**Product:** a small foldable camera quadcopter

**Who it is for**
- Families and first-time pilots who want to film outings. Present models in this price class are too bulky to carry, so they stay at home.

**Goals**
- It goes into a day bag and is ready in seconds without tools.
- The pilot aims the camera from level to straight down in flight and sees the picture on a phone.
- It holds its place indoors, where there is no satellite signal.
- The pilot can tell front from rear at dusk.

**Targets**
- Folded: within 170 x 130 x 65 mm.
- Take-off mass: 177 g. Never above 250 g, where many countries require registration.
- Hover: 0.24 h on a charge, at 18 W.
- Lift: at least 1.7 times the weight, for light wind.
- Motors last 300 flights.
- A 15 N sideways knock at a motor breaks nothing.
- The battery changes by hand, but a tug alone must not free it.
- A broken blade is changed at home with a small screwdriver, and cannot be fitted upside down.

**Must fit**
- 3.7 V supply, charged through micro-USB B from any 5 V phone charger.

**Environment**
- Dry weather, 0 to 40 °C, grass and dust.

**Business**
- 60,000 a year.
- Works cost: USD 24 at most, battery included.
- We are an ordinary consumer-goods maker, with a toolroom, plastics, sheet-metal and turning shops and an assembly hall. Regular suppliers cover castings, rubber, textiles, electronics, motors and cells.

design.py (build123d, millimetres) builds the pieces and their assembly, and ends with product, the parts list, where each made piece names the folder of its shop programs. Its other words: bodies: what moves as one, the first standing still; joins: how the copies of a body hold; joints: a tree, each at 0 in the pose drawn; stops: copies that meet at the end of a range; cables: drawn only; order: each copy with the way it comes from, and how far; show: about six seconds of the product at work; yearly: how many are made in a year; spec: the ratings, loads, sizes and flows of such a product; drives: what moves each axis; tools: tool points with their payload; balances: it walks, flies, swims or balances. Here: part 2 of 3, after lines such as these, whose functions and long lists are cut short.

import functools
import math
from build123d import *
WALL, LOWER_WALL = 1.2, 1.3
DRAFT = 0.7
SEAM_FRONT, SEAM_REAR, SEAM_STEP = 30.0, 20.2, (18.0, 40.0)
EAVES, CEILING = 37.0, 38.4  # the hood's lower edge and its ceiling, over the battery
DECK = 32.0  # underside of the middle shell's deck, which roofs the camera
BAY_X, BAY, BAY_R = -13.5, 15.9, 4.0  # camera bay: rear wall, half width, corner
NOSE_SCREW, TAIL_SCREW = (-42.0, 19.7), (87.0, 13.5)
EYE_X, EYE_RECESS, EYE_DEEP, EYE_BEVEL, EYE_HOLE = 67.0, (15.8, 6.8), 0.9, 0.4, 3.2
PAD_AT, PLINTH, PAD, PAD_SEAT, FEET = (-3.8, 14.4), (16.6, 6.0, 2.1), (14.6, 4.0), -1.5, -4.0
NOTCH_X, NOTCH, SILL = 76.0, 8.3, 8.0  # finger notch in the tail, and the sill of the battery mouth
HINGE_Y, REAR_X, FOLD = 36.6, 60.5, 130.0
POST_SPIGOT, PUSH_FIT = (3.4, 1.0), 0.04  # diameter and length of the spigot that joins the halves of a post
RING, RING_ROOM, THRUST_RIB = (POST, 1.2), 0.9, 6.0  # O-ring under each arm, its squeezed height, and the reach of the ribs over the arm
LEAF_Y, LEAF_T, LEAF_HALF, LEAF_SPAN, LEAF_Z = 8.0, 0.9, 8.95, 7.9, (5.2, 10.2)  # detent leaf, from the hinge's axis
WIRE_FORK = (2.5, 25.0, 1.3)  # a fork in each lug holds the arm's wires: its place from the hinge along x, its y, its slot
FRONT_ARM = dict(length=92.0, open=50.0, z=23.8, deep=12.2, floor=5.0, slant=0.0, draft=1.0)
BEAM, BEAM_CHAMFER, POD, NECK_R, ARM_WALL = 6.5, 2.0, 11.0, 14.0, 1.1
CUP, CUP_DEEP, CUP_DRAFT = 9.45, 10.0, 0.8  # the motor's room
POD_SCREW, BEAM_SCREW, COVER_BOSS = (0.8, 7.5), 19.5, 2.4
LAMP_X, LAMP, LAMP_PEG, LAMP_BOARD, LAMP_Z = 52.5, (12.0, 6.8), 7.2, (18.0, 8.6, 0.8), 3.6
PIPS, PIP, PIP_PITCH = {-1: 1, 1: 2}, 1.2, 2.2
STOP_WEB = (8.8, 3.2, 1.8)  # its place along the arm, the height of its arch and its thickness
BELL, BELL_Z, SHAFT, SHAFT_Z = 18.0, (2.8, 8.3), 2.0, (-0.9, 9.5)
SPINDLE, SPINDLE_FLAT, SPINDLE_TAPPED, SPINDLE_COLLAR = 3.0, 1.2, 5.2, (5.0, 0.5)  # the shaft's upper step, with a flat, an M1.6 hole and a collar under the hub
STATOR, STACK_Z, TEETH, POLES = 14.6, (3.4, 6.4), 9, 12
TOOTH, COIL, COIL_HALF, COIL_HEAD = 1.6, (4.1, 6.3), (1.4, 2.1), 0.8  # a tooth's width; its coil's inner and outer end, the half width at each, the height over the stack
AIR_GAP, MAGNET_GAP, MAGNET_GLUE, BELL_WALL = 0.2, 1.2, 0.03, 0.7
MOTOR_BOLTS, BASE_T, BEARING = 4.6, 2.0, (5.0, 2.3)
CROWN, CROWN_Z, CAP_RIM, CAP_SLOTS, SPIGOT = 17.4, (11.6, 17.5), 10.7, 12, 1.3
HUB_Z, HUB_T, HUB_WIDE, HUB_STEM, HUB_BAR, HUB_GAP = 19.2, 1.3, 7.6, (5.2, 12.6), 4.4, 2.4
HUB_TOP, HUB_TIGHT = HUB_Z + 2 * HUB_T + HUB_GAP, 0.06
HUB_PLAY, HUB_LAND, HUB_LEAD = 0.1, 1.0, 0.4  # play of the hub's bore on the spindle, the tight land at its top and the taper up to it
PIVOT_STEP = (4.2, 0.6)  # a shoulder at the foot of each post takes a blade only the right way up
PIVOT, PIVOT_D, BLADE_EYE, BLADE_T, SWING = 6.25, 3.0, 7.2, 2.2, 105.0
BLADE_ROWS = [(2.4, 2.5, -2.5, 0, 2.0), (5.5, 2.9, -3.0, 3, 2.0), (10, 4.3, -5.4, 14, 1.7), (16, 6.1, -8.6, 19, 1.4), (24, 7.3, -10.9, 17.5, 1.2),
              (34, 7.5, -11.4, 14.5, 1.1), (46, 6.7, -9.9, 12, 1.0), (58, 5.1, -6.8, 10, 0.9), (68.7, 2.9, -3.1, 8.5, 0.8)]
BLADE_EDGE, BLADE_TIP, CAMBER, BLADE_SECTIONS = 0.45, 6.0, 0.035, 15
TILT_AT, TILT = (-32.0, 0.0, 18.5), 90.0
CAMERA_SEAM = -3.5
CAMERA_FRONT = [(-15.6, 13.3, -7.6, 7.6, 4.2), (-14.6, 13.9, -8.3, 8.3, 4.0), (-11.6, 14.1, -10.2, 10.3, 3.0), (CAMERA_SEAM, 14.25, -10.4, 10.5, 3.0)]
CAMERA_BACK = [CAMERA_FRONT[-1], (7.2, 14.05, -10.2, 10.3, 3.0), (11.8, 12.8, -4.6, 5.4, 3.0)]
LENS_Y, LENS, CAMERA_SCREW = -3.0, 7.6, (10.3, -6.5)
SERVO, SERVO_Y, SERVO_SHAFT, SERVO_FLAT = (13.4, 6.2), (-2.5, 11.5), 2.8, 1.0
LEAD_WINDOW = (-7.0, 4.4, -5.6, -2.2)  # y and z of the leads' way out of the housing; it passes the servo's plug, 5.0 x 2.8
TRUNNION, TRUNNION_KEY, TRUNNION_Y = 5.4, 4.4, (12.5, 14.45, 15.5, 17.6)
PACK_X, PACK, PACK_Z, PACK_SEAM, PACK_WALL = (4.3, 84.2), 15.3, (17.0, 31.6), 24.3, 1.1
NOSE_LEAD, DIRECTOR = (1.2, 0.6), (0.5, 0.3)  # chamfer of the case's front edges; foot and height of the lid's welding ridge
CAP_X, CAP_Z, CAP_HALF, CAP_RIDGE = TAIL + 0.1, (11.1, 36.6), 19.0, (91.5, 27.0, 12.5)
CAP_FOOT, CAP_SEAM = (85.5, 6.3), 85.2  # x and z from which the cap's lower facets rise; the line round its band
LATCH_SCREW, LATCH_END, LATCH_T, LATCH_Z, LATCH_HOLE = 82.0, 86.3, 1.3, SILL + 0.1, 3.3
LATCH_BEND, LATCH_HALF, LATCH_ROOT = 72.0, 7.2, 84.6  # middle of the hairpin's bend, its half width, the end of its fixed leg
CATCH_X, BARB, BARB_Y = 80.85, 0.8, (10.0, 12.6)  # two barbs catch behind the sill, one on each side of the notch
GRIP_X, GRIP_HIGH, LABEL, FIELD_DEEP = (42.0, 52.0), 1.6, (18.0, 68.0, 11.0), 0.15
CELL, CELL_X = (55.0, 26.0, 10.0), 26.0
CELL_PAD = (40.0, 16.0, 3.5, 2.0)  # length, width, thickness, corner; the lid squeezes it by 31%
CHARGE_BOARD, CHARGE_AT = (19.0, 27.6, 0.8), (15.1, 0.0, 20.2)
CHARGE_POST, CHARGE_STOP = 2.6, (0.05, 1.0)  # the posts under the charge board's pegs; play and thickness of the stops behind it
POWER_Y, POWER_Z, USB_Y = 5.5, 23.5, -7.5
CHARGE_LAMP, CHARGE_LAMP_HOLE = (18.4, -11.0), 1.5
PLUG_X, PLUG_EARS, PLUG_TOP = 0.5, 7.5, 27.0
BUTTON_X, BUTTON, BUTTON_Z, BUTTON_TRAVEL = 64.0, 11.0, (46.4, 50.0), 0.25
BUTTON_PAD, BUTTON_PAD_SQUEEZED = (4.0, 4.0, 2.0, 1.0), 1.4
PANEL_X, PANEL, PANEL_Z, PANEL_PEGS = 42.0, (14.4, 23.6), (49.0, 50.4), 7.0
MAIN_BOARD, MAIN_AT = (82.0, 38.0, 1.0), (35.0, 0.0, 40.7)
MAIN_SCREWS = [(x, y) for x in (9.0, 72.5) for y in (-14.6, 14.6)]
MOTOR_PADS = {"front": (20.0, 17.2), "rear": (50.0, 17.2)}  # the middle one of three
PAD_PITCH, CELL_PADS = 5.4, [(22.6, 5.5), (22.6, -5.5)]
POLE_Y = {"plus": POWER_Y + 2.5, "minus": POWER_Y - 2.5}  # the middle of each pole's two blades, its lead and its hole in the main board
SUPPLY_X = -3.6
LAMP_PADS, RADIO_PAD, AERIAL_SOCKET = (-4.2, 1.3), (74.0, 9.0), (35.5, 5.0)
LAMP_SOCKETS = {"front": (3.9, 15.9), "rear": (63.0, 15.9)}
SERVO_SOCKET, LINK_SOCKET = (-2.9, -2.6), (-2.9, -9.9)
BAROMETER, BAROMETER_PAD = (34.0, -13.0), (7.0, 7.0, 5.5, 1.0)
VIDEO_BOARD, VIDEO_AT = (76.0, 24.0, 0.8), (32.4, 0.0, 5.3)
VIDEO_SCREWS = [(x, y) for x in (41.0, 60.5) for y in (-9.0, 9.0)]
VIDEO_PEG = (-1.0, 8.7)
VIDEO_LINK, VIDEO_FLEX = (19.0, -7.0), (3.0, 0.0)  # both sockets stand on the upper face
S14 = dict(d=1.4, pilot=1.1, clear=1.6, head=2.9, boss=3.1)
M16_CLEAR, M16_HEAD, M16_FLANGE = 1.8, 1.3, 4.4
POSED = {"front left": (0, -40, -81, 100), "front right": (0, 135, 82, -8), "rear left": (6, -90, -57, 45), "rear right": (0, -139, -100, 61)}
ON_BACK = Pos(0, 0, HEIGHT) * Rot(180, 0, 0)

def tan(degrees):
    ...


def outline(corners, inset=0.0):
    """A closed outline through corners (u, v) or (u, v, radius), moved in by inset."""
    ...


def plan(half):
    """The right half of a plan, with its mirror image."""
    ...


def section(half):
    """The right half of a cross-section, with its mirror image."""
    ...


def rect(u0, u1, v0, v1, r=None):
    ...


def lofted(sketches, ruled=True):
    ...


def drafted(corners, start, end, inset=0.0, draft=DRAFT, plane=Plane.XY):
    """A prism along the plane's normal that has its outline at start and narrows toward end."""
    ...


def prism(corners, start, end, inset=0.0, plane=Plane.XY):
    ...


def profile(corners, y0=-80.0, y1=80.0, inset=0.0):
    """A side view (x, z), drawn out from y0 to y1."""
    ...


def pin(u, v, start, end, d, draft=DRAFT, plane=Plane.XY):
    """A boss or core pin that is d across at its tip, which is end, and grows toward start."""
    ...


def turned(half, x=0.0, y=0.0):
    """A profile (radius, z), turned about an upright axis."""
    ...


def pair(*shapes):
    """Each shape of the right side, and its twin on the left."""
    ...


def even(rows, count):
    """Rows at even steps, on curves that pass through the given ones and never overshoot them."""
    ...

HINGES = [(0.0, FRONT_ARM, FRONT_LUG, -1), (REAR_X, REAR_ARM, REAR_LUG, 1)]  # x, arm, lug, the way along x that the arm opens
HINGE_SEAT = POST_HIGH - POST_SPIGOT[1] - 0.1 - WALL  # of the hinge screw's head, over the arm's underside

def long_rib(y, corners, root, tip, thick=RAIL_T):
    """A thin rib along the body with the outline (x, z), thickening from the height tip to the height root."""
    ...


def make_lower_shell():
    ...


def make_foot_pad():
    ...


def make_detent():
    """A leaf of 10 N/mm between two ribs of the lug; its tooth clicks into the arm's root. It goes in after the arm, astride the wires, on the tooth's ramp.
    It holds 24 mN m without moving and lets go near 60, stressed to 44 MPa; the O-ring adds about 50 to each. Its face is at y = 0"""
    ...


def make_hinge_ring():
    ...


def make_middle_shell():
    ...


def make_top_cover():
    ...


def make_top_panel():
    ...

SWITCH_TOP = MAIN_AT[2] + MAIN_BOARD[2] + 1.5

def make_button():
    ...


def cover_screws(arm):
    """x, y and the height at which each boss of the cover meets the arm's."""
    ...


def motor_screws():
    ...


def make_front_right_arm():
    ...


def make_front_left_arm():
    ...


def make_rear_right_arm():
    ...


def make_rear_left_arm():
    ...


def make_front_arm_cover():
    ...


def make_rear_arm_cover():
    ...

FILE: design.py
def make_lamp_window():
    with BuildPart() as window:
        with BuildSketch():
            RectangleRounded(*LAMP, 1.25)
        extrude(amount=ARM_WALL)
        with BuildSketch(Plane.XY.offset(ARM_WALL)):
            RectangleRounded(LAMP_BOARD[0] - 0.6, LAMP[1] + 1.6, 1.5)
        extrude(amount=1.0)
        with BuildSketch(Plane.XY.offset(ARM_WALL)):
            RectangleRounded(LAMP[0] - 2.2, LAMP[1] - 2.2, 0.6)
        extrude(amount=1.0, mode=Mode.SUBTRACT)
        for x in (LAMP_PEG, -LAMP_PEG):
            add([pin(x, 0, ARM_WALL + 0.5, LAMP_Z, 2.4, 0), pin(x, 0, LAMP_Z, LAMP_Z + 1.2, 1.3, 0)])
    return window.part


def cap_slots():
    slot = drafted(rect(4.7, CROWN / 2 + 1, -0.55, 0.55), CROWN_Z[0] + 1.3, CROWN_Z[1] + 1, draft=-1)
    return [slot.rotate(Axis.Z, 360 / CAP_SLOTS * (k + 0.5)) for k in range(CAP_SLOTS)]


def make_motor_cap():
    """Its origin is on the motor floor. A plain spigot centres it in the pod, on whose rim it is cemented."""
    spigot, rim, (low, top), r = CUP + (CUP_DEEP - SPIGOT) * tan(CUP_DRAFT) - 0.03, CAP_RIM, CROWN_Z, CROWN / 2
    hole = HUB_STEM[0] / 2 + 0.6
    with BuildPart() as cap:
        with BuildSketch(Plane.XZ):
            add(outline([(spigot - 0.95, CUP_DEEP - SPIGOT), (spigot - 0.25, CUP_DEEP - SPIGOT), (spigot, CUP_DEEP - SPIGOT + 0.3), (spigot, CUP_DEEP), (rim, CUP_DEEP),
                         (rim, CUP_DEEP + 0.6), (r + 0.1, low + 0.4), (r, top, 1.2), (hole + 1.0, top), (hole + 1.0, top + 0.9), (hole, top + 0.9), (hole, top - 1.2),
                         (r - 1.6, top - 1.2), (r - 1.2, top - 1.6), (r - 1.1, low - 0.4), (spigot - 1, CUP_DEEP + 0.4)]))
        revolve(axis=Axis.Z)
        add(cap_slots(), mode=Mode.SUBTRACT)
    return cap.part


# ---------------------------------------------------------------- the bought motor, from its floor up

TUBE_TOP = STACK_Z[1] + 0.5


def make_motor_base():
    with BuildPart() as base:
        with BuildSketch():
            Circle(3.9)
            with PolarLocations(MOTOR_BOLTS - 0.8, 3):
                SlotOverall(5.6, 3.6)
        extrude(amount=BASE_T)
        add(pin(0, 0, 0, TUBE_TOP, 6.2, 0))
        add([pin(0, 0, 0, BEARING[1], BEARING[0], 0), pin(0, 0, TUBE_TOP - BEARING[1], TUBE_TOP, BEARING[0], 0), pin(0, 0, 0, TUBE_TOP, 4.2, 0)], mode=Mode.SUBTRACT)
        add([pin(x, y, 0, BASE_T, 1.6, 0) for x, y in motor_screws()], mode=Mode.SUBTRACT)
    return base.part


def make_motor_stator():
    """Insulated laminations of electrical steel M270-35A, 0.35 thick."""
    with BuildPart() as stack:
        with BuildSketch(Plane.XY.offset(STACK_Z[0])):
            Circle(STATOR / 2)
            Circle(STATOR / 2 - 0.6, mode=Mode.SUBTRACT)
            with PolarLocations(STATOR / 2, TEETH, 180 / TEETH):
                Rectangle(2, 1.0, mode=Mode.SUBTRACT)
            with PolarLocations(5.2, TEETH):
                Rectangle(3.4, TOOTH)
            Circle(3.9)
            Circle(3.1, mode=Mode.SUBTRACT)
        extrude(amount=STACK_Z[1] - STACK_Z[0])
    return stack.part


def make_motor_winding():
    """Nine coils, each 16 turns of 0.3 mm wire, in star, 0.27 ohm from lead to lead; their ends are joined under the stack."""
    (low, high), bore = STACK_Z, TOOTH / 2 + 0.01
    turn = lambda half: section([(half - 0.5, low - COIL_HEAD), (half, low - 0.25), (half, high + 0.25), (half - 0.5, high + COIL_HEAD)])
    coil = lofted(Plane.YZ.offset(r) * outline(turn(half)) for r, half in zip(COIL, COIL_HALF)) - prism(rect(-bore, bore, low, high), 4, 7, plane=Plane.YZ)
    with BuildPart() as winding:
        with PolarLocations(0, TEETH):
            add(coil)
        add(turned(rect(4.4, 5.2, low - 1.0, low - 0.4)))
    return winding.part


def make_motor_bell():
    """A steel ring, which carries the magnets' flux, and an aluminium top."""
    r, (low, top) = BELL / 2, BELL_Z
    with BuildPart() as bell:
        with BuildSketch(Plane.XZ):
            add(outline([(SHAFT / 2, TUBE_TOP + 0.05), (1.5, TUBE_TOP + 0.05), (2.2, top - 0.6), (r - BELL_WALL, top - 0.6), (r - BELL_WALL, low), (r, low), (r, top - 0.4), (r - 0.4, top), (2.0, top), (2.0, SHAFT_Z[1]), (SHAFT / 2, SHAFT_Z[1])]))
        revolve(axis=Axis.Z)
        with BuildSketch(Plane.XY.offset(top - 1)):
            with PolarLocations(5.4, 6):
                Circle(1.9)
        extrude(amount=2, mode=Mode.SUBTRACT)
    return bell.part


def make_motor_magnets():
    """Twelve sintered arcs, and the film of glue that holds them in the bell."""
    seat = BELL / 2 - BELL_WALL
    with BuildPart() as ring:
        with BuildSketch(Plane.XY.offset(STACK_Z[0] - 0.3)):
            Circle(seat - MAGNET_GLUE)
            with PolarLocations(seat, POLES):
                Rectangle(3, MAGNET_GAP, mode=Mode.SUBTRACT)
            Circle(STATOR / 2 + AIR_GAP, mode=Mode.SUBTRACT)
            add(Face(Wire.make_circle(seat), [Wire.make_circle(seat - MAGNET_GLUE)]))
        extrude(amount=STACK_Z[1] - STACK_Z[0] + 0.6)
    return ring.part


def make_motor_shaft():
    """Its spindle runs through hub and plate, so that the hub's screw seats on steel and leaves the nylon unloaded."""
    (low, step), r, spindle = SHAFT_Z, SHAFT / 2, SPINDLE / 2
    collar, seat = SPINDLE_COLLAR[0] / 2, HUB_STEM[1]
    with BuildPart() as shaft:
        with BuildSketch(Plane.XZ):
            add(outline([(0, low), (r, low), (r, -0.5), (0.75, -0.5), (0.75, -0.05), (r, -0.05), (r, step), (spindle, step), (spindle, seat - SPINDLE_COLLAR[1]), (collar, seat - SPINDLE_COLLAR[1]),
                         (collar, seat), (spindle, seat), (spindle, HUB_TOP - 0.3), (spindle - 0.15, HUB_TOP), (0, HUB_TOP)]))
        revolve(axis=Axis.Z)
        add([prism(rect(SPINDLE_FLAT, 2, -2, 2), seat, HUB_TOP), pin(0, 0, HUB_TOP, HUB_TOP - SPINDLE_TAPPED, 1.6, 0)], mode=Mode.SUBTRACT)
    return shaft.part


def make_motor_clip():
    with BuildPart() as clip:
        with BuildSketch(Plane.XY.offset(-0.47)):
            Circle(1.7)
            Circle(0.75, mode=Mode.SUBTRACT)
            with Locations((1.5, 0)):
                Rectangle(3, 1.25, mode=Mode.SUBTRACT)
        extrude(amount=0.4)
    return clip.part


def make_motor_bearing():
    r, wide = BEARING[0] / 2, BEARING[1]
    with BuildPart() as bearing:
        with BuildSketch(Plane.XZ):
            add(outline([(SHAFT / 2, 0), (1.45, 0), (1.45, 0.2), (2.1, 0.2), (2.1, 0), (r, 0), (r, wide), (2.1, wide), (2.1, wide - 0.2), (1.45, wide - 0.2), (1.45, wide), (SHAFT / 2, wide)]))
        revolve(axis=Axis.Z)
    return bearing.part


# ---------------------------------------------------------------- propeller

PIVOTS = [(PIVOT, 0), (-PIVOT, 0)]
LAND_Z = HUB_T + HUB_GAP - HUB_LAND


def hub_bore():
    """It slides onto the spindle, whose flat carries the torque either way round. Only the land at its top is tight:
    the hub's screw draws that on, down to the collar, so that nothing is pressed through the motor's bearings"""
    mouth, top = HUB_STEM[1] - HUB_Z - 1, HUB_TOP - HUB_Z
    fits = [(HUB_PLAY, mouth), (HUB_PLAY, LAND_Z - HUB_LEAD), (-HUB_TIGHT, LAND_Z), (-HUB_TIGHT, top)]
    wall = lambda far, near: [(far, mouth), *((near + fit / 2, z) for fit, z in fits), (far, top)]
    return turned(wall(0, SPINDLE / 2)) & profile(wall(-3, SPINDLE_FLAT), -3, 3)


def make_hub():
    """The bar between the pivots stops the blades at each end of their swing."""
    top, reach = HUB_T + HUB_GAP, PIVOT - HUB_BAR / 2
    neck = BLADE_ROWS[1][1] - 0.15
    bar = (neck - reach * math.sin(math.radians(SWING))) / math.cos(math.radians(SWING))
    with BuildPart() as hub:
        with BuildSketch():
            SlotOverall(2 * PIVOT + HUB_WIDE, HUB_WIDE)
        extrude(amount=HUB_T)
        with BuildSketch(Plane.XY.offset(HUB_T)):
            Rectangle(HUB_BAR, min(2 * abs(bar), HUB_WIDE))
            Circle(PIVOT - BLADE_EYE / 2 - 0.2)
            with Locations(*PIVOTS):
                Circle(PIVOT_D / 2)
        extrude(amount=HUB_GAP)
        add([pin(0, 0, 0, HUB_STEM[1] - HUB_Z, HUB_STEM[0]), *(pin(x, y, HUB_T, HUB_T + PIVOT_STEP[1], PIVOT_STEP[0], 0) for x, y in PIVOTS)])
        add([hub_bore(), *(pin(x, y, -1, top, S14["pilot"], 0) for x, y in PIVOTS)], mode=Mode.SUBTRACT)
        add(Pos(0, 0, HUB_STEM[1] - HUB_Z) * turned([(0, 0), (SPINDLE / 2 + 0.3, 0), (0, SPINDLE / 2 + 0.3)]), mode=Mode.SUBTRACT)
    return hub.part


def make_hub_plate():
    with BuildPart() as plate:
        with BuildSketch():
            SlotOverall(2 * PIVOT + HUB_WIDE, HUB_WIDE)
            Circle(SPINDLE / 2 + 0.05, mode=Mode.SUBTRACT)
            with Locations(*PIVOTS):
                Circle(S14["clear"] / 2, mode=Mode.SUBTRACT)
        extrude(amount=HUB_T)
        chamfer(plate.faces().sort_by(Axis.Z)[-1].outer_wire().edges(), 0.35)
    return plate.part


def camber_line(row, hand, share, lift=0.0):
    """A point of a blade's section; share runs from 0 at the trailing edge to 1 at the leading edge."""
    x, lead, trail, angle, thick = row
    y = trail + (lead - trail) * share
    return Vector(x, hand * y, (y + min(angle, 8) / 8) * tan(angle) + CAMBER * min(angle, 10) / 10 * (lead - trail) * (4 * share * (1 - share) - 1) + lift)


def blade_section(row, hand):
    thick = row[4]
    land = max(BLADE_EDGE, thick - (row[0] - BLADE_ROWS[0][0]) * 0.16)
    top, bottom = ([camber_line(row, hand, share, s * t / 2) for share, t in ((0, land), (0.5, thick), (1, land))] for s in (1, -1))
    return Face(Wire([Edge.make_spline(top), Edge.make_line(top[2], bottom[2]), Edge.make_spline(bottom[::-1]), Edge.make_line(bottom[0], top[0])]))


def blade(hand):
    """hand is 1 for a rotor that turns anticlockwise, seen from above, and -1 for its mirror image."""
    with BuildPart() as wing:
        loft([blade_section(row, hand) for row in even(BLADE_ROWS, BLADE_SECTIONS)])
        tip = BLADE_ROWS[-1][0] - 0.1
        add(prism(rect(tip - 2.4, tip + 1, -8, 8), -3, 3) - pin(tip - BLADE_TIP, 0, -3, 3, 2 * BLADE_TIP, 0), mode=Mode.SUBTRACT)
        Cylinder(BLADE_EYE / 2, BLADE_T)
        Cylinder(PIVOT_D / 2 + 0.1, 2 * BLADE_T, mode=Mode.SUBTRACT)
        add(pin(0, 0, -BLADE_T, PIVOT_STEP[1] + 0.1 - BLADE_T / 2, PIVOT_STEP[0] + 0.2, 0), mode=Mode.SUBTRACT)
        add([pin(BLADE_EYE - 1.2 + k * PIP_PITCH, 0, 0.3, BLADE_T / 2 + 0.2, PIP, 10) for k in range(PIPS[hand])])
    return wing.part


def make_blade_a():
    return blade(-1)


def make_blade_b():
    return blade(1)


# ---------------------------------------------------------------- nose camera, about its tilt axis

def camera_skin(rows, wall=0.0):
    return lofted(Plane.YZ.offset(x) * outline(rect(-half, half, low, top, r), wall) for x, half, low, top, r in rows)


def camera_room(rows, wall=WALL):
    """The hollow of one half, running on past the seam."""
    if rows is CAMERA_FRONT:
        inner = [(rows[0][0] + wall + 0.75, 13.7, -7.9, 7.9, 4.0), (rows[2][0] + 0.3, *rows[2][1:]), rows[3], (CAMERA_SEAM + 1, *rows[3][1:])]
    else:
        inner = [(CAMERA_SEAM - 1, *rows[0][1:]), rows[0], (rows[1][0] - 0.6, *rows[1][1:]), (rows[2][0] - wall, 13.1, -5.3, 6.1, 3.0)]
    return camera_skin(inner, wall)


def trunnion_notch():
    r = TRUNNION / 2 + 0.1
    return profile([(CAMERA_SEAM - 1, -r - 0.05), (r, -r, r - 0.05), (r, r, r - 0.05), (CAMERA_SEAM - 1, r + 0.05)], 12, 16)


def corner_boss(rows, r):
    """A screw boss that fills a lower corner of one half."""
    (y, z), far = CAMERA_SCREW, rows[0][0] + 1.2 if rows is CAMERA_FRONT else rows[-1][0]
    return drafted([(y - r, z + r, r), (y - r, -13), (17, -13), (17, z + r)], CAMERA_SEAM, far, draft=-0.55, plane=Plane.YZ) & camera_skin(rows, 0.4)


def camera_recess(grow=0.0):
    return pin(*CAMERA_SCREW, 13, CAMERA_SEAM + 3 - grow, S14["head"] + 2 * grow, 0.55, Plane.YZ)


def make_camera_front():
    x, half, low, top, r = CAMERA_FRONT[0]
    with BuildPart() as front:
        add(camera_skin(CAMERA_FRONT))
        add(camera_room(CAMERA_FRONT), mode=Mode.SUBTRACT)
        # Four steps sink the face toward the lens
        add([prism(rect(-half, half, low, top, r + 0.5), x - 1, x + 0.18 * (k + 1), 0.8 + 0.75 * k, Plane.YZ) for k in range(4)], mode=Mode.SUBTRACT)
        # Seat of the camera module, a rib that holds the servo, screw bosses, and tongues that shut the trunnion bores
        add(drafted(rect(LENS_Y - 5.5, LENS_Y + 5.5, -5.5, 5.5), x + 1.5, x + 5.5, plane=Plane.YZ))
        add(drafted(rect(LENS_Y - 4.35, LENS_Y + 4.35, -4.35, 4.35), x + 3.4, x + 6, draft=-DRAFT, plane=Plane.YZ), mode=Mode.SUBTRACT)
        add(drafted(rect(6.0, 7.2, -3.2, 3.2), x + 1.5, -SERVO[1] / 2 - 0.05, draft=0.55, plane=Plane.YZ))
        add(pair(corner_boss(CAMERA_FRONT, S14["boss"] / 2)))
        bore = TRUNNION / 2 + 0.1
        add(pair(prism(rect(13.1, 14.2, -bore + 0.05, bore - 0.05), CAMERA_SEAM - 0.5, -2.25, plane=Plane.YZ) - pin(0, 0, -20, 20, 2 * bore, 0, Plane.XZ)))
        add(pair(pin(*CAMERA_SCREW, CAMERA_SEAM, x + 3.2, S14["pilot"], 0, Plane.YZ)), mode=Mode.SUBTRACT)
        add(pin(LENS_Y, 0, x, x + 5, LENS + 0.2, 0, Plane.YZ), mode=Mode.SUBTRACT)
    return front.part


def make_camera_back():
    back, grip = CAMERA_BACK[-1][0], (SERVO[1] - PUSH_FIT) / 2
    with BuildPart() as housing:
        add(camera_skin(CAMERA_BACK))
        add(camera_room(CAMERA_BACK), mode=Mode.SUBTRACT)
        add(pair(corner_boss(CAMERA_BACK, S14["head"] / 2 + 0.95)))
        # The servo's cradle: three ribs grip its case on parallel edges behind a lead-in, and a fourth takes its end
        jaw = lambda s: profile([(1.5, s * (grip + 0.6)), (2.7, s * grip), (back, s * grip), (back, s * 10.5), (1.5, s * 10.5)])
        ribs = [drafted(rect(y, y + 1.3, -11, 11), back, 1.5, draft=0.55, plane=Plane.YZ) & jaw(s) for y, s in ((0.5, 1), (8.5, 1), (5.6, -1))]
        ribs.append(drafted(rect(SERVO_Y[0] - 1.35, SERVO_Y[0] - 0.05, LEAD_WINDOW[3] + 0.3, 2.6), back, 1.5, draft=0.55, plane=Plane.YZ))
        add([rib & camera_skin(CAMERA_BACK, 0.4) for rib in ribs])
        add(pair(trunnion_notch(), camera_recess(), pin(*CAMERA_SCREW, -5, 5, S14["clear"], 0, Plane.YZ)), mode=Mode.SUBTRACT)
        add(prism(rect(*LEAD_WINDOW, 0.6), back - 3.2, back + 1, plane=Plane.YZ), mode=Mode.SUBTRACT)
    return housing.part


def make_trunnion():
    """Along +y: journal, thrust collar and the square that the shells clamp in the cheek. The right one is the servo's horn"""
    start, collar, key, end = TRUNNION_Y
    r = TRUNNION / 2
    with BuildPart() as trunnion:
        with BuildSketch(Plane.XY):
            add(outline([(0, start), (r - 0.3, start), (r, start + 0.3), (r, collar), (r + 1.2, collar), (r + 1.2, key), (0, key)]))
        revolve(axis=Axis.Y)
        add(profile(rect(-TRUNNION_KEY / 2, TRUNNION_KEY / 2, -TRUNNION_KEY / 2, TRUNNION_KEY / 2, 0.4), key, end))
        add(pin(0, 0, -start, -start - 2.7, SERVO_SHAFT - 0.06, 0, Plane.XZ) & prism(rect(-5, 5, 0, 20), -5, SERVO_FLAT), mode=Mode.SUBTRACT)
        add(pin(0, 0, -end, -end + 1.4, 2.2, 0, Plane.XZ), mode=Mode.SUBTRACT)
    return trunnion.part


def make_servo_case():
    half = SERVO[1] / 2
    with BuildPart() as case:
        add(profile(rect(-half, SERVO[0] - half, -half, half, 0.5), *SERVO_Y))
        add(pin(0, 0, -SERVO_Y[1], -SERVO_Y[1] - 0.8, 5.2, 0, Plane.XZ))
        add(pin(0, 0, -SERVO_Y[1] + 2, -SERVO_Y[1] - 1, SERVO_SHAFT + 0.06, 0, Plane.XZ), mode=Mode.SUBTRACT)
    return case.part


def make_servo_output():
    with BuildPart() as output:
        add(pin(0, 0, -SERVO_Y[1] + 1.97, -TRUNNION_Y[0] - 2.5, SERVO_SHAFT, 0, Plane.XZ))
        add(prism(rect(-5, 5, TRUNNION_Y[0] - 0.1, 20), SERVO_FLAT, 5), mode=Mode.SUBTRACT)
    return output.part


def camera_module(square, body, barrel, length):
    """A lens holder on its sensor; the lens looks along -z from the holder's face at z = 0."""
    with BuildPart() as module:
        with BuildSketch():
            RectangleRounded(square, square, 0.4)
        extrude(amount=body)
        r = barrel / 2
        add(turned([(0, 0), (r, 0), (r, -length), (r * 0.8, -length), (r * 0.5, -length + 0.7), (r * 0.25, -length + 0.45), (0, -length + 0.38)]))
    return module.part


def make_nose_module():
    return camera_module(8.5, 4.0, LENS, 3.1)


def make_belly_module():
    return camera_module(6.0, 3.0, EYE_HOLE - 0.6, 1.3)


# ---------------------------------------------------------------- battery

def pack_half(end, wall=0.0):
    """Tray or lid, from the seam to end; with a wall, its hollow."""
    way = math.copysign(1, end - PACK_SEAM)
    return drafted(plan([(PACK_X[0], PACK, 2.0), (PACK_X[1], PACK)]), PACK_SEAM - way * bool(wall), end - way * wall, wall)


def pack_ports():
    """Openings in the front for the blades and the micro-USB B plug."""
    low = CHARGE_AT[2] + CHARGE_BOARD[2]
    return [prism(rect(POWER_Y - 5.2, POWER_Y + 5.2, low - 0.1, low + 5.1), 0, PACK_X[0] + 1.6, plane=Plane.YZ),
            prism(rect(USB_Y - 4.2, USB_Y + 4.2, low - 0.3, PACK_SEAM + 0.7), 0, PACK_X[0] + 1.6, plane=Plane.YZ)]


CHARGE_PEGS = [(CHARGE_AT[0] + 7.2, s * 11.5) for s in (1, -1)]
TAB_Z = CAP_Z[0] + LATCH_T  # underside of the cap's tab, which lies between the latch and the tray's boss


def nose_lead(z):
    """The chamfer on the front edge at the height z, which finds the rails."""
    (long, deep), way = NOSE_LEAD, math.copysign(1, PACK_SEAM - z)
    return profile([(PACK_X[0] - long, z + 2 * way * deep), (PACK_X[0] + 2 * long, z - way * deep), (PACK_X[0] - long, z - way * deep)])


def grip_fields():
    """A shallow field in each side, from the bottom to just over the seam."""
    return pair(drafted(rect(*GRIP_X, PACK - FIELD_DEEP, PACK + 1), PACK_SEAM, PACK_Z[0] - 1, draft=-DRAFT), prism(rect(*GRIP_X, PACK - FIELD_DEEP, PACK + 1), PACK_SEAM, PACK_SEAM + GRIP_HIGH))


def charge_stop():
    """A rib behind the charge board's corner, tied to its post and the wall. It takes a plug's push, and keeps the board off the cell"""
    (x, y), (play, thick), r, floor = CHARGE_PEGS[0], CHARGE_STOP, CHARGE_POST / 2, PACK_Z[0] + 0.5
    face = CHARGE_AT[0] + CHARGE_BOARD[0] / 2 + play
    return [drafted(rect(face, face + thick, y - r, PACK - PACK_WALL + 0.5), CHARGE_TOP, floor, draft=-DRAFT),
            drafted(rect(x, face + thick / 2, y - r + 0.1, y + r - 0.1), CHARGE_AT[2], floor, draft=-DRAFT)]


def make_battery_tray():
    boss, inner = TAB_Z + WALL, PACK_X[1] - PACK_WALL
    with BuildPart() as tray:
        add(pack_half(PACK_Z[0]))
        add(pin(LATCH_SCREW, 0, PACK_Z[0] + 0.5, boss, S14["boss"] + 0.3))
        add(long_rib(0, [(LATCH_SCREW - 6, PACK_Z[0] + 0.5), (LATCH_SCREW - 1.2, boss + 0.3), (LATCH_SCREW, boss + 0.3), (LATCH_SCREW, PACK_Z[0] + 0.5)], PACK_Z[0] + 1, boss))
        add([pack_half(PACK_Z[0], PACK_WALL), *pack_ports(), nose_lead(PACK_Z[0]), *grip_fields()[:2]], mode=Mode.SUBTRACT)
        add([pin(LATCH_SCREW, 0, CAP_Z[0], CAP_Z[0] + 5.6, S14["pilot"], 0), prism(rect(*LABEL[:2], -LABEL[2], LABEL[2], 1.0), PACK_Z[0] - 1, PACK_Z[0] + FIELD_DEEP)], mode=Mode.SUBTRACT)
        for x, y in CHARGE_PEGS:
            add([pin(x, y, PACK_Z[0] + 0.5, CHARGE_AT[2], CHARGE_POST), pin(x, y, CHARGE_AT[2], CHARGE_AT[2] + 1.2, 1.3, 0), pin(CHARGE_AT[0] - 3, y, PACK_Z[0] + 0.5, CHARGE_AT[2], 2.0)])
        add(pair(*charge_stop()))
        # Lands in the two rear corners locate the lid for welding, as the board's pegs do in front; the cell has 1 mm free at its sides and rear
        land, side = PACK_SEAM + 1.2, PACK - PACK_WALL
        add(pair(drafted(rect(inner - 1.1, inner + 0.5, 8, side + 0.5), PACK_Z[0] + 0.5, PACK_SEAM - 0.1, draft=0.55),
                 lofted(Plane.XY.offset(z) * outline(rect(inner - 1.03, inner - back, 8.2, side - back)) for z, back in ((PACK_SEAM - 0.5, 0.06), (land - 0.4, 0.08), (land, 0.35)))))
    return tray.part


def make_battery_lid():
    with BuildPart() as lid:
        add(pack_half(PACK_Z[1]))
        add([pack_half(PACK_Z[1], PACK_WALL), *pack_ports(), nose_lead(PACK_Z[1]), *grip_fields()[2:]], mode=Mode.SUBTRACT)
        add(weld_ridge())
        low = CHARGE_AT[2] + CHARGE_BOARD[2] + 0.05
        for x, y in CHARGE_PEGS:
            add(pin(x, y, PACK_Z[1] - 0.5, low, 3.2, 0.55))
            add(pin(x, y, low, low + 2.5, 1.4, 0), mode=Mode.SUBTRACT)
        add(pin(*CHARGE_LAMP, PACK_Z[1] - 2, PACK_Z[1] + 1, CHARGE_LAMP_HOLE, 0), mode=Mode.SUBTRACT)
    return lid.part


def weld_ridge():
    """The energy director along the middle of the lid's rim, which melts into the seam"""
    (foot, high), corners, middle = DIRECTOR, plan([(PACK_X[0], PACK, 2.0), (PACK_X[1], PACK)]), PACK_WALL / 2 + 0.05
    flank = lambda side: lofted(Plane.XY.offset(z) * outline(corners, middle + side * half) for z, half in ((PACK_SEAM, foot / 2), (PACK_SEAM - high, 0.03)))
    return flank(-1) - flank(1) - pack_ports()


def cap_skin(wall=0.0):
    """A band that meets the tail and steps in at its seam, and facets that rise to a ridge."""
    (low, top), (ridge_x, ridge_z, ridge_half), (foot_x, foot_z) = CAP_Z, CAP_RIDGE, CAP_FOOT
    band = lambda step: section([(CAP_HALF - 3.2 - step, low), (CAP_HALF - step, low + 2.7), (CAP_HALF - step, top - 2 - step), (CAP_HALF - 2 - step / 2, top - step)])
    with BuildPart() as form:
        add(drafted(band(0 if wall else FIELD_DEEP), CAP_X - bool(wall), 93, wall, 1, Plane.YZ))
        if not wall:
            add(drafted(band(0), CAP_X, CAP_SEAM, 0, 1, Plane.YZ))
        add(profile([(70, foot_z), CAP_FOOT, (ridge_x, ridge_z), (88.2, top + 3), (70, top + 3)], inset=wall), mode=Mode.INTERSECT)
        corner = lambda x, z: Plane.XY.offset(z) * outline(plan([(70, 24), (x - 4.1, 24), (x, ridge_half - 0.5), (x + 4, 1)]), wall)
        add(lofted([corner(foot_x, foot_z), corner(ridge_x - 1.2, ridge_z), corner(88.2, top + 3)]), mode=Mode.INTERSECT)
    return form.part


def latch_seat():
    """A channel in the cap's bottom, which keeps the latch square."""
    return prism(rect(CAP_X - 1, LATCH_ROOT + 0.1, -LATCH_HALF - 0.1, LATCH_HALF + 0.1), CAP_Z[0] - 1, TAB_Z)

def make_battery_cap():
    with BuildPart() as cap:
        add(cap_skin())
        add(cap_skin(WALL), mode=Mode.SUBTRACT)
        # Ribs that the case's end bears on and lies between
        for y in (-8, 8):
            seat = profile([(CAP_X + 0.2, 8), (95, 8), (95, 40), (CAP_X + 0.2, 40), (CAP_X + 0.2, PACK_Z[1] + 0.05), (PACK_X[1] + 0.03, PACK_Z[1] + 0.05),
                            (PACK_X[1] + 0.03, PACK_Z[0] - 0.05), (CAP_X + 0.2, PACK_Z[0] - 0.05)])
            add(seat & drafted(rect(y - 0.68, y + 0.68, 5, 42), 93, CAP_X, draft=0.55, plane=Plane.YZ) & cap_skin(0.4))
        # The bottom steps up over the latch, and runs on as a forked tab under the tray's boss
        add([prism(rect(CAP_X + 0.2, 90, -8, 8), CAP_Z[0] + 0.5, TAB_Z + WALL) & cap_skin(0.4), prism(rect(LATCH_SCREW - 1.8, CAP_X + 0.5, -4, 4), TAB_Z, TAB_Z + WALL)])
        add([latch_seat(), prism(rect(LATCH_SCREW - 3, LATCH_SCREW + 0.85, -0.85, 0.85), CAP_Z[0], TAB_Z + WALL + 0.1)], mode=Mode.SUBTRACT)
    return cap.part


def hairpin():
    """Side view of the latch's outside."""
    r, end = (TAB_Z - LATCH_Z) / 2, LATCH_END + 1
    return profile([(LATCH_BEND - r, LATCH_Z, r - 0.01), (end, LATCH_Z), (end, TAB_Z), (LATCH_BEND - r, TAB_Z, r - 0.01)], -30, 30)


def latch_gap():
    """Between the latch's legs; it is drafted, and opens toward the tab's end, which rises furthest."""
    low, high, end, rise = LATCH_Z + LATCH_T, TAB_Z - LATCH_T, LATCH_END + 20, tan(0.55)
    bend = LATCH_BEND - (high - low) / 2
    return profile([(bend, low, 0.75), (CATCH_X, low - (CATCH_X - bend) * rise), (LATCH_END + 1, low - 0.4), (end, low - 0.6),
                    (end, high + (end - LATCH_SCREW) * rise), (bend, high - (LATCH_SCREW - bend) * rise, 0.75)], -30, 30)


def make_battery_latch():
    """A hairpin. Its upper leg is screwed under the cap, through a hole in the lower one, which is the tab that the finger presses in the notch.
    6 N there lift the barbs over the sill; their backs are square, and a pull on the pack draws them further in."""
    (near, far), top, tip = BARB_Y, LATCH_Z + LATCH_T, SILL - BARB
    tab = plan([(LATCH_BEND - 5, LATCH_HALF), (NOTCH_X - 2.5, LATCH_HALF), (NOTCH_X - 1, NOTCH + 1.2), (CATCH_X - 2.8, far), (CAP_X, far), (CAP_X + 0.2, 13.2), (LATCH_END, 11.8)])
    barb = profile([(CATCH_X - 2.5, LATCH_Z + 0.1), (CATCH_X - 0.7, tip), (CATCH_X - 0.02, tip), (CATCH_X, LATCH_Z + 0.1)], near, far)
    with BuildPart() as latch:
        add([prism(tab, LATCH_Z, top), prism(rect(LATCH_BEND - 5, LATCH_ROOT, -LATCH_HALF, LATCH_HALF), top, TAB_Z)])
        add(hairpin(), mode=Mode.INTERSECT)
        add(latch_gap(), mode=Mode.SUBTRACT)
        add(pair(barb))
        add([pin(LATCH_SCREW, 0, LATCH_Z, top, LATCH_HOLE, 0), pin(LATCH_SCREW, 0, top + 1, TAB_Z, S14["clear"], 0)], mode=Mode.SUBTRACT)
    return latch.part


def make_cell():
    with BuildPart() as cell:
        Box(*CELL, align=(Align.MIN, Align.CENTER, Align.MIN))
        fillet(cell.edges().filter_by(Axis.X), 1.5)
    return cell.part


def foam_pad(length, width, thickness, corner):
    with BuildPart() as pad:
        with BuildSketch():
            RectangleRounded(length, width, corner)
        extrude(amount=thickness)
    return pad.part


def make_cell_pad():
    """Between the cell and the lid"""
    return foam_pad(*CELL_PAD)


def make_button_pad():
    """It takes up the mouldings' scatter and holds the button up with 0.3 N; the switch needs 1.6 N"""
    return foam_pad(*BUTTON_PAD)


def make_barometer_pad():
    """Open-cell foam, stuck under the top cover. It rests on the barometer and keeps light and the rotors' wash from its port"""
    return foam_pad(*BAROMETER_PAD)


BLADES, BLADE_SIZE = [-3.75, -1.25, 1.25, 3.75], (5.0, 0.6, 2.6)  # four blades at 2.5 mm pitch, two to a pole


def make_battery_socket():
    """Its mouth is at x = 0, its feet at z = 0."""
    with BuildPart() as socket:
        Box(7.0, 10.0, 5.0, align=(Align.MIN, Align.CENTER, Align.MIN))
        with Locations(*((0, y, 2.5) for y in BLADES)):
            Box(BLADE_SIZE[0] + 0.5, BLADE_SIZE[1], BLADE_SIZE[2] + 0.4, align=(Align.MIN, Align.CENTER, Align.CENTER), mode=Mode.SUBTRACT)
        add([prism([(0, y - 0.8), (1.4, y), (0, y + 0.8)], 0.8, 4.2) for y in BLADES], mode=Mode.SUBTRACT)
    return socket.part


def make_battery_plug():
    """Its origin is between the two ears, on their top; the blades point aft."""
    face, drop = PACK_X[0] - 0.3 - PLUG_X, POWER_Z - PLUG_TOP
    with BuildPart() as plug:
        add(prism(rect(-2.5, face, -5.2, 5.2), drop - 2.5, 0))
        with BuildSketch():
            SlotOverall(2 * PLUG_EARS + 4, 4, rotation=90)
            with Locations((0, PLUG_EARS), (0, -PLUG_EARS)):
                Circle(S14["clear"] / 2, mode=Mode.SUBTRACT)
        extrude(amount=-1.2)
        with Locations(*((face, y, drop) for y in BLADES)):
            Box(BLADE_SIZE[0] + 0.5, *BLADE_SIZE[1:], align=(Align.MIN, Align.CENTER, Align.CENTER))
    return plug.part


# ---------------------------------------------------------------- boards, and the bought parts that stand on them

def bare_board(size, holes, corner=1.5):
    with BuildPart() as board:
        with BuildSketch():
            RectangleRounded(size[0], size[1], corner)
            for x, y, d in holes:
                with Locations((x, y)):
                    Circle(d / 2, mode=Mode.SUBTRACT)
        extrude(amount=size[2])
    return board.part


MAIN_HOLES = [(x - MAIN_AT[0], y, S14["clear"]) for x, y in MAIN_SCREWS]
VIDEO_HOLES = [(x - VIDEO_AT[0], y, S14["clear"]) for x, y in VIDEO_SCREWS] + [(VIDEO_PEG[0] - VIDEO_AT[0], s * VIDEO_PEG[1], 1.5) for s in (1, -1)]
CHARGE_HOLES = [(x - CHARGE_AT[0], y, 1.5) for x, y in CHARGE_PEGS]
LAMP_HOLES = [(s * LAMP_PEG, 0, 1.5) for s in (1, -1)]


def make_main_board():
    return bare_board(MAIN_BOARD, MAIN_HOLES)


def make_video_board():
    return bare_board(VIDEO_BOARD, VIDEO_HOLES)


def make_charge_board():
    return bare_board(CHARGE_BOARD, CHARGE_HOLES)


def make_lamp_board():
    return bare_board(LAMP_BOARD, LAMP_HOLES, 1.0)


def make_switch_body():
    with BuildPart() as switch:
        Box(5.2, 5.2, 0.8, align=(Align.CENTER, Align.CENTER, Align.MIN))
        add(pin(0, 0, 0.25, 0.8, 2.1, 0), mode=Mode.SUBTRACT)
    return switch.part


def make_switch_plunger():
    with BuildPart() as plunger:
        add(pin(0, 0, 0.25 + BUTTON_TRAVEL, 1.5, 2.0, 0))
    return plunger.part


def lead_socket(ways):
    """JST SH side-entry socket, 1 mm pitch: its mouth faces -y, and a rib keys the plug."""
    with BuildPart() as socket:
        Box(ways + 2.0, 4.25, 2.9, align=(Align.CENTER, Align.CENTER, Align.MIN))
        add(profile(section([(ways / 2 + 0.5, 0.5), (ways / 2 + 0.5, 1.3), (ways / 2, 1.3), (ways / 2, 2.4)]), -3, 1.0), mode=Mode.SUBTRACT)
    return socket.part


def lead_plug(ways):
    """Its flanks are 0.03 tight in the socket."""
    with BuildPart() as plug:
        add(profile(section([(ways / 2 + 0.5, 0.5), (ways / 2 + 0.5, 1.3), (ways / 2 + 0.015, 1.3), (ways / 2 + 0.015, 2.4)]), -2.2, 1.0))
        add(profile(rect(-ways / 2 - 0.9, ways / 2 + 0.9, 0.2, 2.8), -3.6, -2.15))
    return plug.part


def make_aerial_socket():
    """U.FL, 50 ohm."""
    with BuildPart() as socket:
        Box(2.6, 2.6, 0.35, align=(Align.CENTER, Align.CENTER, Align.MIN))
        add(pin(0, 0, 0, 1.25, 2.0, 0))
    return socket.part


def make_aerial_plug():
    """Its cable leaves toward -x."""
    with BuildPart() as plug:
        add([pin(0, 0, 0.4, 2.4, 2.6, 0), pin(0, 1.7, 0, -3.5, 1.3, 0, Plane.YZ)])
        add(pin(0, 0, 0, 1.3, 1.97, 0), mode=Mode.SUBTRACT)
    return plug.part


def make_screw(d, length):
    """Pan-head screw for plastics."""
    head, high = 1.9 * d, 0.83 * d
    with BuildPart() as screw:
        with BuildSketch(Plane.XZ):
            add(outline([(0, -length), (0.1 * d, -length), (d / 2, 0.8 * d - length), (d / 2, 0), (head / 2, 0), (head / 2, 0.55 * high), (0.68 * d, high), (0, high)]))
        revolve(axis=Axis.Z)
        with BuildSketch(Plane.XY.offset(high)):
            Rectangle(1.1 * d, 0.25 * d)
            Rectangle(0.25 * d, 1.1 * d)
        extrude(amount=-0.6 * high, mode=Mode.SUBTRACT)
    return screw.part


def make_machine_screw(length):
    """M1.6 with a washer head. A dry nylon patch locks it, since liquid thread lock cracks ABS; at 0.03 N m the head bears with 7 MPa."""
    with BuildPart() as screw:
        with BuildSketch(Plane.XZ):
            add(outline([(0, -length), (0.6, -length), (0.8, 0.2 - length), (0.8, 0), (M16_FLANGE / 2, 0), (M16_FLANGE / 2, 0.35), (1.5, 0.4), (1.45, 0.85), (1.0, M16_HEAD), (0, M16_HEAD)]))
        revolve(axis=Axis.Z)
        with BuildSketch(Plane.XY.offset(M16_HEAD)):
            Rectangle(1.7, 0.4)
            Rectangle(0.4, 1.7)
        extrude(amount=-0.8, mode=Mode.SUBTRACT)
    return screw.part


# ---------------------------------------------------------------- places, in the aircraft's frame

# Each corner: its hinge, its side (1 is right), the way it folds (1 is clockwise from above) and its rotor's hand (1 is B, anticlockwise)
CORNERS = {"front left": (HINGES[0], -1, -1, -1), "front right": (HINGES[0], 1, 1, 1), "rear left": (HINGES[1], -1, 1, 1), "rear right": (HINGES[1], 1, -1, -1)}
FLIPPED = Rot(180, 0, 0)
TILT_PLACE = Pos(*TILT_AT)
MAIN_TOP, VIDEO_TOP, CHARGE_TOP = MAIN_AT[2] + MAIN_BOARD[2], VIDEO_AT[2] + VIDEO_BOARD[2], CHARGE_AT[2] + CHARGE_BOARD[2]


def arm_of(corner):
    return CORNERS[corner][0][1]


def hinge_place(corner):
    (x, arm, side_view, way), side = CORNERS[corner][:2]
    return Pos(x, side * HINGE_Y, arm["z"])


def arm_place(corner):
    hinge, side, fold, hand = CORNERS[corner]
    return hinge_place(corner) * Rot(0, 0, side * (90 - hinge[3] * (90 - hinge[1]["open"])) - fold * POSED[corner][0])


def motor_place(corner):
    return arm_place(corner) * Pos(arm_of(corner)["length"], 0, arm_of(corner)["floor"])


def rotor_place(corner):
    return motor_place(corner) * Rot(0, 0, POSED[corner][1])


def blade_place(corner, k):
    return rotor_place(corner) * Rot(0, 0, 180 * k) * Pos(PIVOT, 0, HUB_Z + HUB_T + HUB_GAP / 2) * Rot(0, 0, POSED[corner][2 + k])


def detent_place(corner):
    return hinge_place(corner) * Rot(0, 0, 90 - 90 * CORNERS[corner][1]) * Pos(0, -LEAF_Y, 0)


def lamp_socket_place(corner):
    (x, y), side = LAMP_SOCKETS[corner.split()[0]], CORNERS[corner][1]
    return Pos(x, side * y, MAIN_TOP) * Rot(0, 0, 90 + 90 * side)


SERVO_SOCKET_PLACE = Pos(*SERVO_SOCKET, MAIN_TOP) * Rot(0, 0, -90)
LINK_PLACES = [Pos(*LINK_SOCKET, MAIN_TOP) * Rot(0, 0, -90), Pos(*VIDEO_LINK, VIDEO_TOP) * Rot(0, 0, -90)]

if __name__ == "__main__":
    at = lambda place, piece: ON_BACK * place * piece
    front_cover, rear_cover, window, lamp_board = make_front_arm_cover(), make_rear_arm_cover(), make_lamp_window(), make_lamp_board()
    detent, pad, trunnion, cap, hub, plate = make_detent(), make_foot_pad(), make_trunnion(), make_motor_cap(), make_hub(), make_hub_plate()
    base, stator, winding, bell, magnets = make_motor_base(), make_motor_stator(), make_motor_winding(), make_motor_bell(), make_motor_magnets()
    shaft, clip, bearing, blade_a, blade_b = make_motor_shaft(), make_motor_clip(), make_motor_bearing(), make_blade_a(), make_blade_b()
    short_screw, blade_screw, long_screw, hinge_screw, motor_screw = make_screw(1.4, 4), make_screw(1.4, 5), make_screw(1.4, 8), make_screw(1.7, 6), make_machine_screw(3)
    case_screw, hub_screw, ring = make_screw(1.4, 6), make_machine_screw(4), make_hinge_ring()
    sockets, plugs = {n: lead_socket(n) for n in (2, 3, 4)}, {n: lead_plug(n) for n in (2, 3, 4)}
    front, rear = list(CORNERS)[:2], list(CORNERS)[2:]
    assembly = Compound(children=[
        ON_BACK * make_lower_shell(),  # Lower shell-1
        ON_BACK * make_middle_shell(),  # Middle shell-1
        ON_BACK * make_top_cover(),  # Top cover-1
        at(Pos(PANEL_X, 0, PANEL_Z[0]), make_top_panel()),  # Top panel-1
        at(Pos(BUTTON_X, 0, BUTTON_Z[0]), make_button()),  # Button-1
        at(Pos(BUTTON_X, 0, SWITCH_TOP + BUTTON_PAD_SQUEEZED - BUTTON_PAD[2]), make_button_pad()),  # Button pad-1
        *[at(Pos(PAD_AT[0], s * PAD_AT[1], PAD_SEAT), pad) for s in (-1, 1)],  # Foot pad
        *[at(detent_place(c), detent) for c in CORNERS],  # Detent
        *[at(hinge_place(c) * Pos(0, 0, -RING_ROOM / 2), ring) for c in CORNERS],  # Hinge ring
        *[at(hinge_place(c) * Pos(0, 0, HINGE_SEAT) * FLIPPED, hinge_screw) for c in CORNERS],  # Hinge screw
        *[at(Pos(NOSE_SCREW[0], s * NOSE_SCREW[1], SEAM_FRONT - WALL) * FLIPPED, long_screw) for s in (-1, 1)],  # Nose screw
        *[at(Pos(TAIL_SCREW[0], s * TAIL_SCREW[1], CEILING - 0.3) * FLIPPED, blade_screw) for s in (-1, 1)],  # Tail screw
        at(arm_place("front left"), make_front_left_arm()),  # Front left arm-1
        at(arm_place("front right"), make_front_right_arm()),  # Front right arm-1
        at(arm_place("rear left"), make_rear_left_arm()),  # Rear left arm-1
        at(arm_place("rear right"), make_rear_right_arm()),  # Rear right arm-1
        *[at(arm_place(c), front_cover) for c in front],  # Front arm cover
        *[at(arm_place(c), rear_cover) for c in rear],  # Rear arm cover
        *[at(arm_place(c) * Pos(x, y, z - 1) * FLIPPED, short_screw) for c in CORNERS for x, y, z in cover_screws(arm_of(c))],  # Cover screw
        *[at(arm_place(c) * Pos(LAMP_X, 0), window) for c in front],  # Green window
        *[at(arm_place(c) * Pos(LAMP_X, 0), window) for c in rear],  # Red window
        *[at(arm_place(c) * Pos(LAMP_X, 0, LAMP_Z + LAMP_BOARD[2]) * FLIPPED, lamp_board) for c in CORNERS],  # Lamp board
        *[at(motor_place(c), base) for c in CORNERS],  # Motor base
        *[at(motor_place(c), stator) for c in CORNERS],  # Motor stator
        *[at(motor_place(c), winding) for c in CORNERS],  # Motor winding
        *[at(motor_place(c) * Pos(0, 0, z), bearing) for c in CORNERS for z in (0, TUBE_TOP - BEARING[1])],  # Motor bearing
        *[at(rotor_place(c), bell) for c in CORNERS],  # Motor bell
        *[at(rotor_place(c), magnets) for c in CORNERS],  # Motor magnets
        *[at(rotor_place(c), shaft) for c in CORNERS],  # Motor shaft
        *[at(rotor_place(c), clip) for c in CORNERS],  # Motor clip
        *[at(motor_place(c) * Pos(x, y, -ARM_WALL) * FLIPPED, motor_screw) for c in CORNERS for x, y in motor_screws()],  # Motor screw
        *[at(motor_place(c), cap) for c in CORNERS],  # Motor cap
        *[at(rotor_place(c) * Pos(0, 0, HUB_Z), hub) for c in CORNERS],  # Hub
        *[at(rotor_place(c) * Pos(0, 0, HUB_Z + HUB_T + HUB_GAP), plate) for c in CORNERS],  # Hub plate
        *[at(rotor_place(c) * Pos(x, y, HUB_TOP), blade_screw) for c in CORNERS for x, y in PIVOTS],  # Blade screw
        *[at(rotor_place(c) * Pos(0, 0, HUB_TOP), hub_screw) for c in CORNERS],  # Hub screw
        *[at(blade_place(c, k), blade_a) for c in CORNERS if CORNERS[c][3] < 0 for k in (0, 1)],  # Blade A
        *[at(blade_place(c, k), blade_b) for c in CORNERS if CORNERS[c][3] > 0 for k in (0, 1)],  # Blade B
        at(TILT_PLACE, make_camera_front()),  # Camera front-1
        at(TILT_PLACE, make_camera_back()),  # Camera back-1
        *[at(TILT_PLACE * Pos(CAMERA_SEAM + 3, s * CAMERA_SCREW[0], CAMERA_SCREW[1]) * Rot(0, 90, 0), case_screw) for s in (-1, 1)],  # Camera screw
        at(TILT_PLACE * Pos(CAMERA_FRONT[0][0] + 3.4, LENS_Y, 0) * Rot(0, 90, 0), make_nose_module()),  # Nose camera module-1
        at(TILT_PLACE, make_servo_case()),  # Servo case-1
        at(TILT_PLACE, make_servo_output()),  # Servo output-1
        *[at(TILT_PLACE * Rot(0, 0, a), trunnion) for a in (0, 180)],  # Trunnion
        at(Pos(*MAIN_AT), make_main_board()),  # Main board-1
        at(Pos(BAROMETER[0] + 1.5, BAROMETER[1] + 1.5, PANEL_Z[0] - WALL - BAROMETER_PAD[2]), make_barometer_pad()),  # Barometer pad-1
        at(Pos(BUTTON_X, 0, MAIN_TOP), make_switch_body()),  # Switch body-1
        at(Pos(BUTTON_X, 0, MAIN_TOP), make_switch_plunger()),  # Switch plunger-1
        *[at(lamp_socket_place(c), sockets[2]) for c in CORNERS],  # Lamp socket
        *[at(lamp_socket_place(c), plugs[2]) for c in CORNERS],  # Lamp plug
        at(SERVO_SOCKET_PLACE, sockets[3]),  # Servo socket-1
        at(SERVO_SOCKET_PLACE, plugs[3]),  # Servo plug-1
        *[at(place, sockets[4]) for place in LINK_PLACES],  # Link socket
        *[at(place, plugs[4]) for place in LINK_PLACES],  # Link plug
        at(Pos(VIDEO_AT[0], 0, VIDEO_TOP) * FLIPPED, make_video_board()),  # Video board-1
        at(Pos(*AERIAL_SOCKET, VIDEO_TOP), make_aerial_socket()),  # Aerial socket-1
        at(Pos(*AERIAL_SOCKET, VIDEO_TOP), make_aerial_plug()),  # Aerial plug-1
        at(Pos(EYE_X, 0, VIDEO_AT[2] - 3), make_belly_module()),  # Belly camera module-1
        *[at(Pos(x, y, z), short_screw) for spots, z in ((VIDEO_SCREWS, VIDEO_TOP), (MAIN_SCREWS, MAIN_TOP)) for x, y in spots],  # Board screw
        at(Pos(PLUG_X, POWER_Y, PLUG_TOP), make_battery_plug()),  # Battery plug-1
        *[at(Pos(PLUG_X, POWER_Y + s * PLUG_EARS, PLUG_TOP - 1.2) * FLIPPED, blade_screw) for s in (-1, 1)],  # Plug screw
        ON_BACK * make_battery_tray(),  # Battery tray-1
        ON_BACK * make_battery_lid(),  # Battery lid-1
        ON_BACK * make_battery_cap(),  # Battery cap-1
        ON_BACK * make_battery_latch(),  # Battery latch-1
        at(Pos(LATCH_SCREW, 0, CAP_Z[0]) * FLIPPED, blade_screw),  # Latch screw-1
        at(Pos(CELL_X, 0, PACK_Z[0] + PACK_WALL), make_cell()),  # Cell-1
        at(Pos(CELL_X + CELL[0] / 2, 0, PACK_Z[0] + PACK_WALL + CELL[2]), make_cell_pad()),  # Cell pad-1
        at(Pos(*CHARGE_AT), make_charge_board()),  # Charge board-1
        at(Pos(PACK_X[0] + 0.1, POWER_Y, CHARGE_TOP), make_battery_socket()),  # Battery socket-1
    ])


# ---------------------------------------------------------------- cables

def point(place):
    return [round(v, 3) for v in (ON_BACK * place).position]


def way(x, y, z):
    return [x, -y, -z]


def via(body, place, spot, heading):
    """A point of a cable and its direction there, both given in the coordinates of place."""
    here, there = point(place * Pos(*spot)), point(place * Pos(*(Vector(spot) + Vector(heading).normalized())))
    return [body, here, [round(b - a, 3) for a, b in zip(here, there)]]


def cable(d, colour, through):
    return {"d": d, "finish": f"{colour} rubber", "through": through}


def through_hinge(corner, lane, high, row, under_web):
    """From the beam, under the web's arch, round the journal, out of the root's window, under the detent, through the fork and up through the deck."""
    (x, arm, side_view, opens), side, fold, hand = CORNERS[corner]
    in_arm = lambda u, v, heading, z=high: via(f"{corner} arm", arm_place(corner), (u, fold * (v + lane), z), (heading[0], fold * heading[1], 0))
    in_body = lambda u, y, z, heading: via("airframe", Pos(), (x - opens * u, side * y, z), (-opens * heading[0], side * heading[1], heading[2]))
    z, (across, low), (fork_x, fork_y, slot) = arm["z"] + high, under_web, WIRE_FORK
    return [in_arm(24, across - 3, (-1, 0), low), in_arm(STOP_WEB[0] - 0.6, across - 3, (-1, -0.05), low), in_arm(0, -4.6, (-1, 0)), in_arm(-5.8, -3.0, (-1, 0.3)),
            in_body(4.8 + lane, HINGE_Y - LEAF_Y + 1.0, z, (-0.7, -1, 0)), in_body(fork_x + lane, fork_y, z, (0, -1, 0)), in_body(fork_x + lane, row, z + fork_y - row, (0, 0, 1)), in_body(4.6 + lane, row, DECK + WALL + 1.4, (0, 0, 1))]


def motor_wire(corner, k):
    (x, arm, side_view, opens), side, fold, hand = CORNERS[corner]
    length, lane, (pad_x, pad_y) = arm["length"], (k - 1) * 0.9, MOTOR_PADS[corner.split()[0]]
    in_arm = lambda u, v, z, heading: via(f"{corner} arm", arm_place(corner), (u, fold * (v + lane), z), heading)
    pad_x += opens * (k - 1) * PAD_PITCH
    low = 2.2 if arm is FRONT_ARM else 5.2
    return cable(0.8, ("red", "black", "blue")[k], [
        in_arm(length - 6.9, 0, arm["floor"] + 2.7, (0, 0, -1)), in_arm(length - 7.2, 0, low + 2.8, (0, 0, -1)), in_arm(length - 10.2, 0, low, (-1, 0, 0)),
        in_arm(length - BEAM_SCREW - 0.5, -3.4, 5.0, (-1, 0, 0.25)), in_arm(LAMP_X + 6, -1.3, 7.4, (-1, 0, 0)), in_arm(LAMP_X - 7, -1.3, 7.4, (-1, 0, 0)),
        *through_hinge(corner, 0, 1.6 + 0.85 * k, (20.0 if arm is FRONT_ARM else 19.2) + 0.85 * k, (lane, 1.65)),
        via("airframe", Pos(), (pad_x, side * (pad_y + 5), MAIN_TOP), (0, 0, 1)), via("airframe", Pos(), (pad_x, side * (pad_y + 2.5), MAIN_TOP + 2.5), (0, -side, 0)),
        via("airframe", Pos(), (pad_x, side * pad_y, MAIN_TOP), (0, 0, -1))])


def at_plug(place, ways, k, leaving):
    """The back of a plug, at its k-th way."""
    return via("airframe", place, (k - (ways - 1) / 2, -3.6, 1.5), (0, -1 if leaving else 1, 0))


def lamp_wire(corner, k):
    fold, top = CORNERS[corner][2], LAMP_Z + LAMP_BOARD[2]
    in_arm = lambda u, v, z, heading: via(f"{corner} arm", arm_place(corner), (u, v, z), heading)
    v = (2 * k - 1) * LAMP_PADS[1]
    return cable(0.55, ("red", "white")[k], [
        in_arm(LAMP_X + LAMP_PADS[0], v, top, (0, 0, 1)), in_arm(LAMP_X + LAMP_PADS[0] - 2, v, top + 1.9, (-1, 0, 0)), in_arm(36, fold * 0.8 + v / 3, 6.0, (-1, -fold * 0.2, 0)),
        *through_hinge(corner, (k - 0.5) * 0.6 * fold, 4.1, 22.5 if arm_of(corner) is FRONT_ARM else 21.7, (0, 2.55)),
        via("airframe", lamp_socket_place(corner), (k - 0.5, -5.9, -1), (0, 0, 1)), at_plug(lamp_socket_place(corner), 2, k, False)])


def from_camera(y, z):
    """Out of the housing's back, in a slack bow up the bay and through its rear wall."""
    back = CAMERA_BACK[-1][0]
    return [via("camera", TILT_PLACE, (back, y, -4.6), (1, 0, 0)), via("airframe", Pos(), (BAY_X - 3.2 - (z - 25) * 0.5, y, 20), (0, 0, 1)), via("airframe", Pos(), (BAY_X + 0.4, y, z), (1, 0, 0))]


def servo_wire(k):
    y, x = -6.3 + 0.65 * k, SERVO_SOCKET[0] - 6.2
    return cable(0.55, "black", [
        via("camera", TILT_PLACE, (-1.5 + 0.65 * k, SERVO_Y[0], -2), (0, -1, 0)), via("camera", TILT_PLACE, (3.5, y, -4.2), (1, 0, -0.2)), *from_camera(y, 26.5),
        via("airframe", Pos(), (x, y + 1, DECK), (0, 0, 1)), via("airframe", Pos(), (x, SERVO_SOCKET[1] + 1 - (2 - k), MAIN_TOP - 1.2), (0, 0, 1)), at_plug(SERVO_SOCKET_PLACE, 3, 2 - k, False)])


def link_wire(k):
    y, x = LINK_SOCKET[1] + 1.5 - k, LINK_SOCKET[0] - 6.2
    return cable(0.55, ("red", "black", "yellow", "white")[k], [
        at_plug(LINK_PLACES[0], 4, k, True), via("airframe", Pos(), (x, y, MAIN_TOP - 1.2), (0, 0, -1)), via("airframe", Pos(), (x, y, 24), (0, 0, -1)),
        via("airframe", Pos(), (VIDEO_FLEX[0], y, VIDEO_TOP + 4), (1, 0, -0.4)), at_plug(LINK_PLACES[1], 4, k, False)])


def supply_wire(pole, colour):
    y = POLE_Y[pole]
    return cable(1.5, colour, [via("airframe", Pos(), (PLUG_X - 2.5, y, POWER_Z), (-1, 0, 0)), via("airframe", Pos(), (PLUG_X - 7.5, y, POWER_Z + 5), (0, 0, 1)),
                               via("airframe", Pos(), (SUPPLY_X, y, MAIN_AT[2]), (0, 0, 1))])
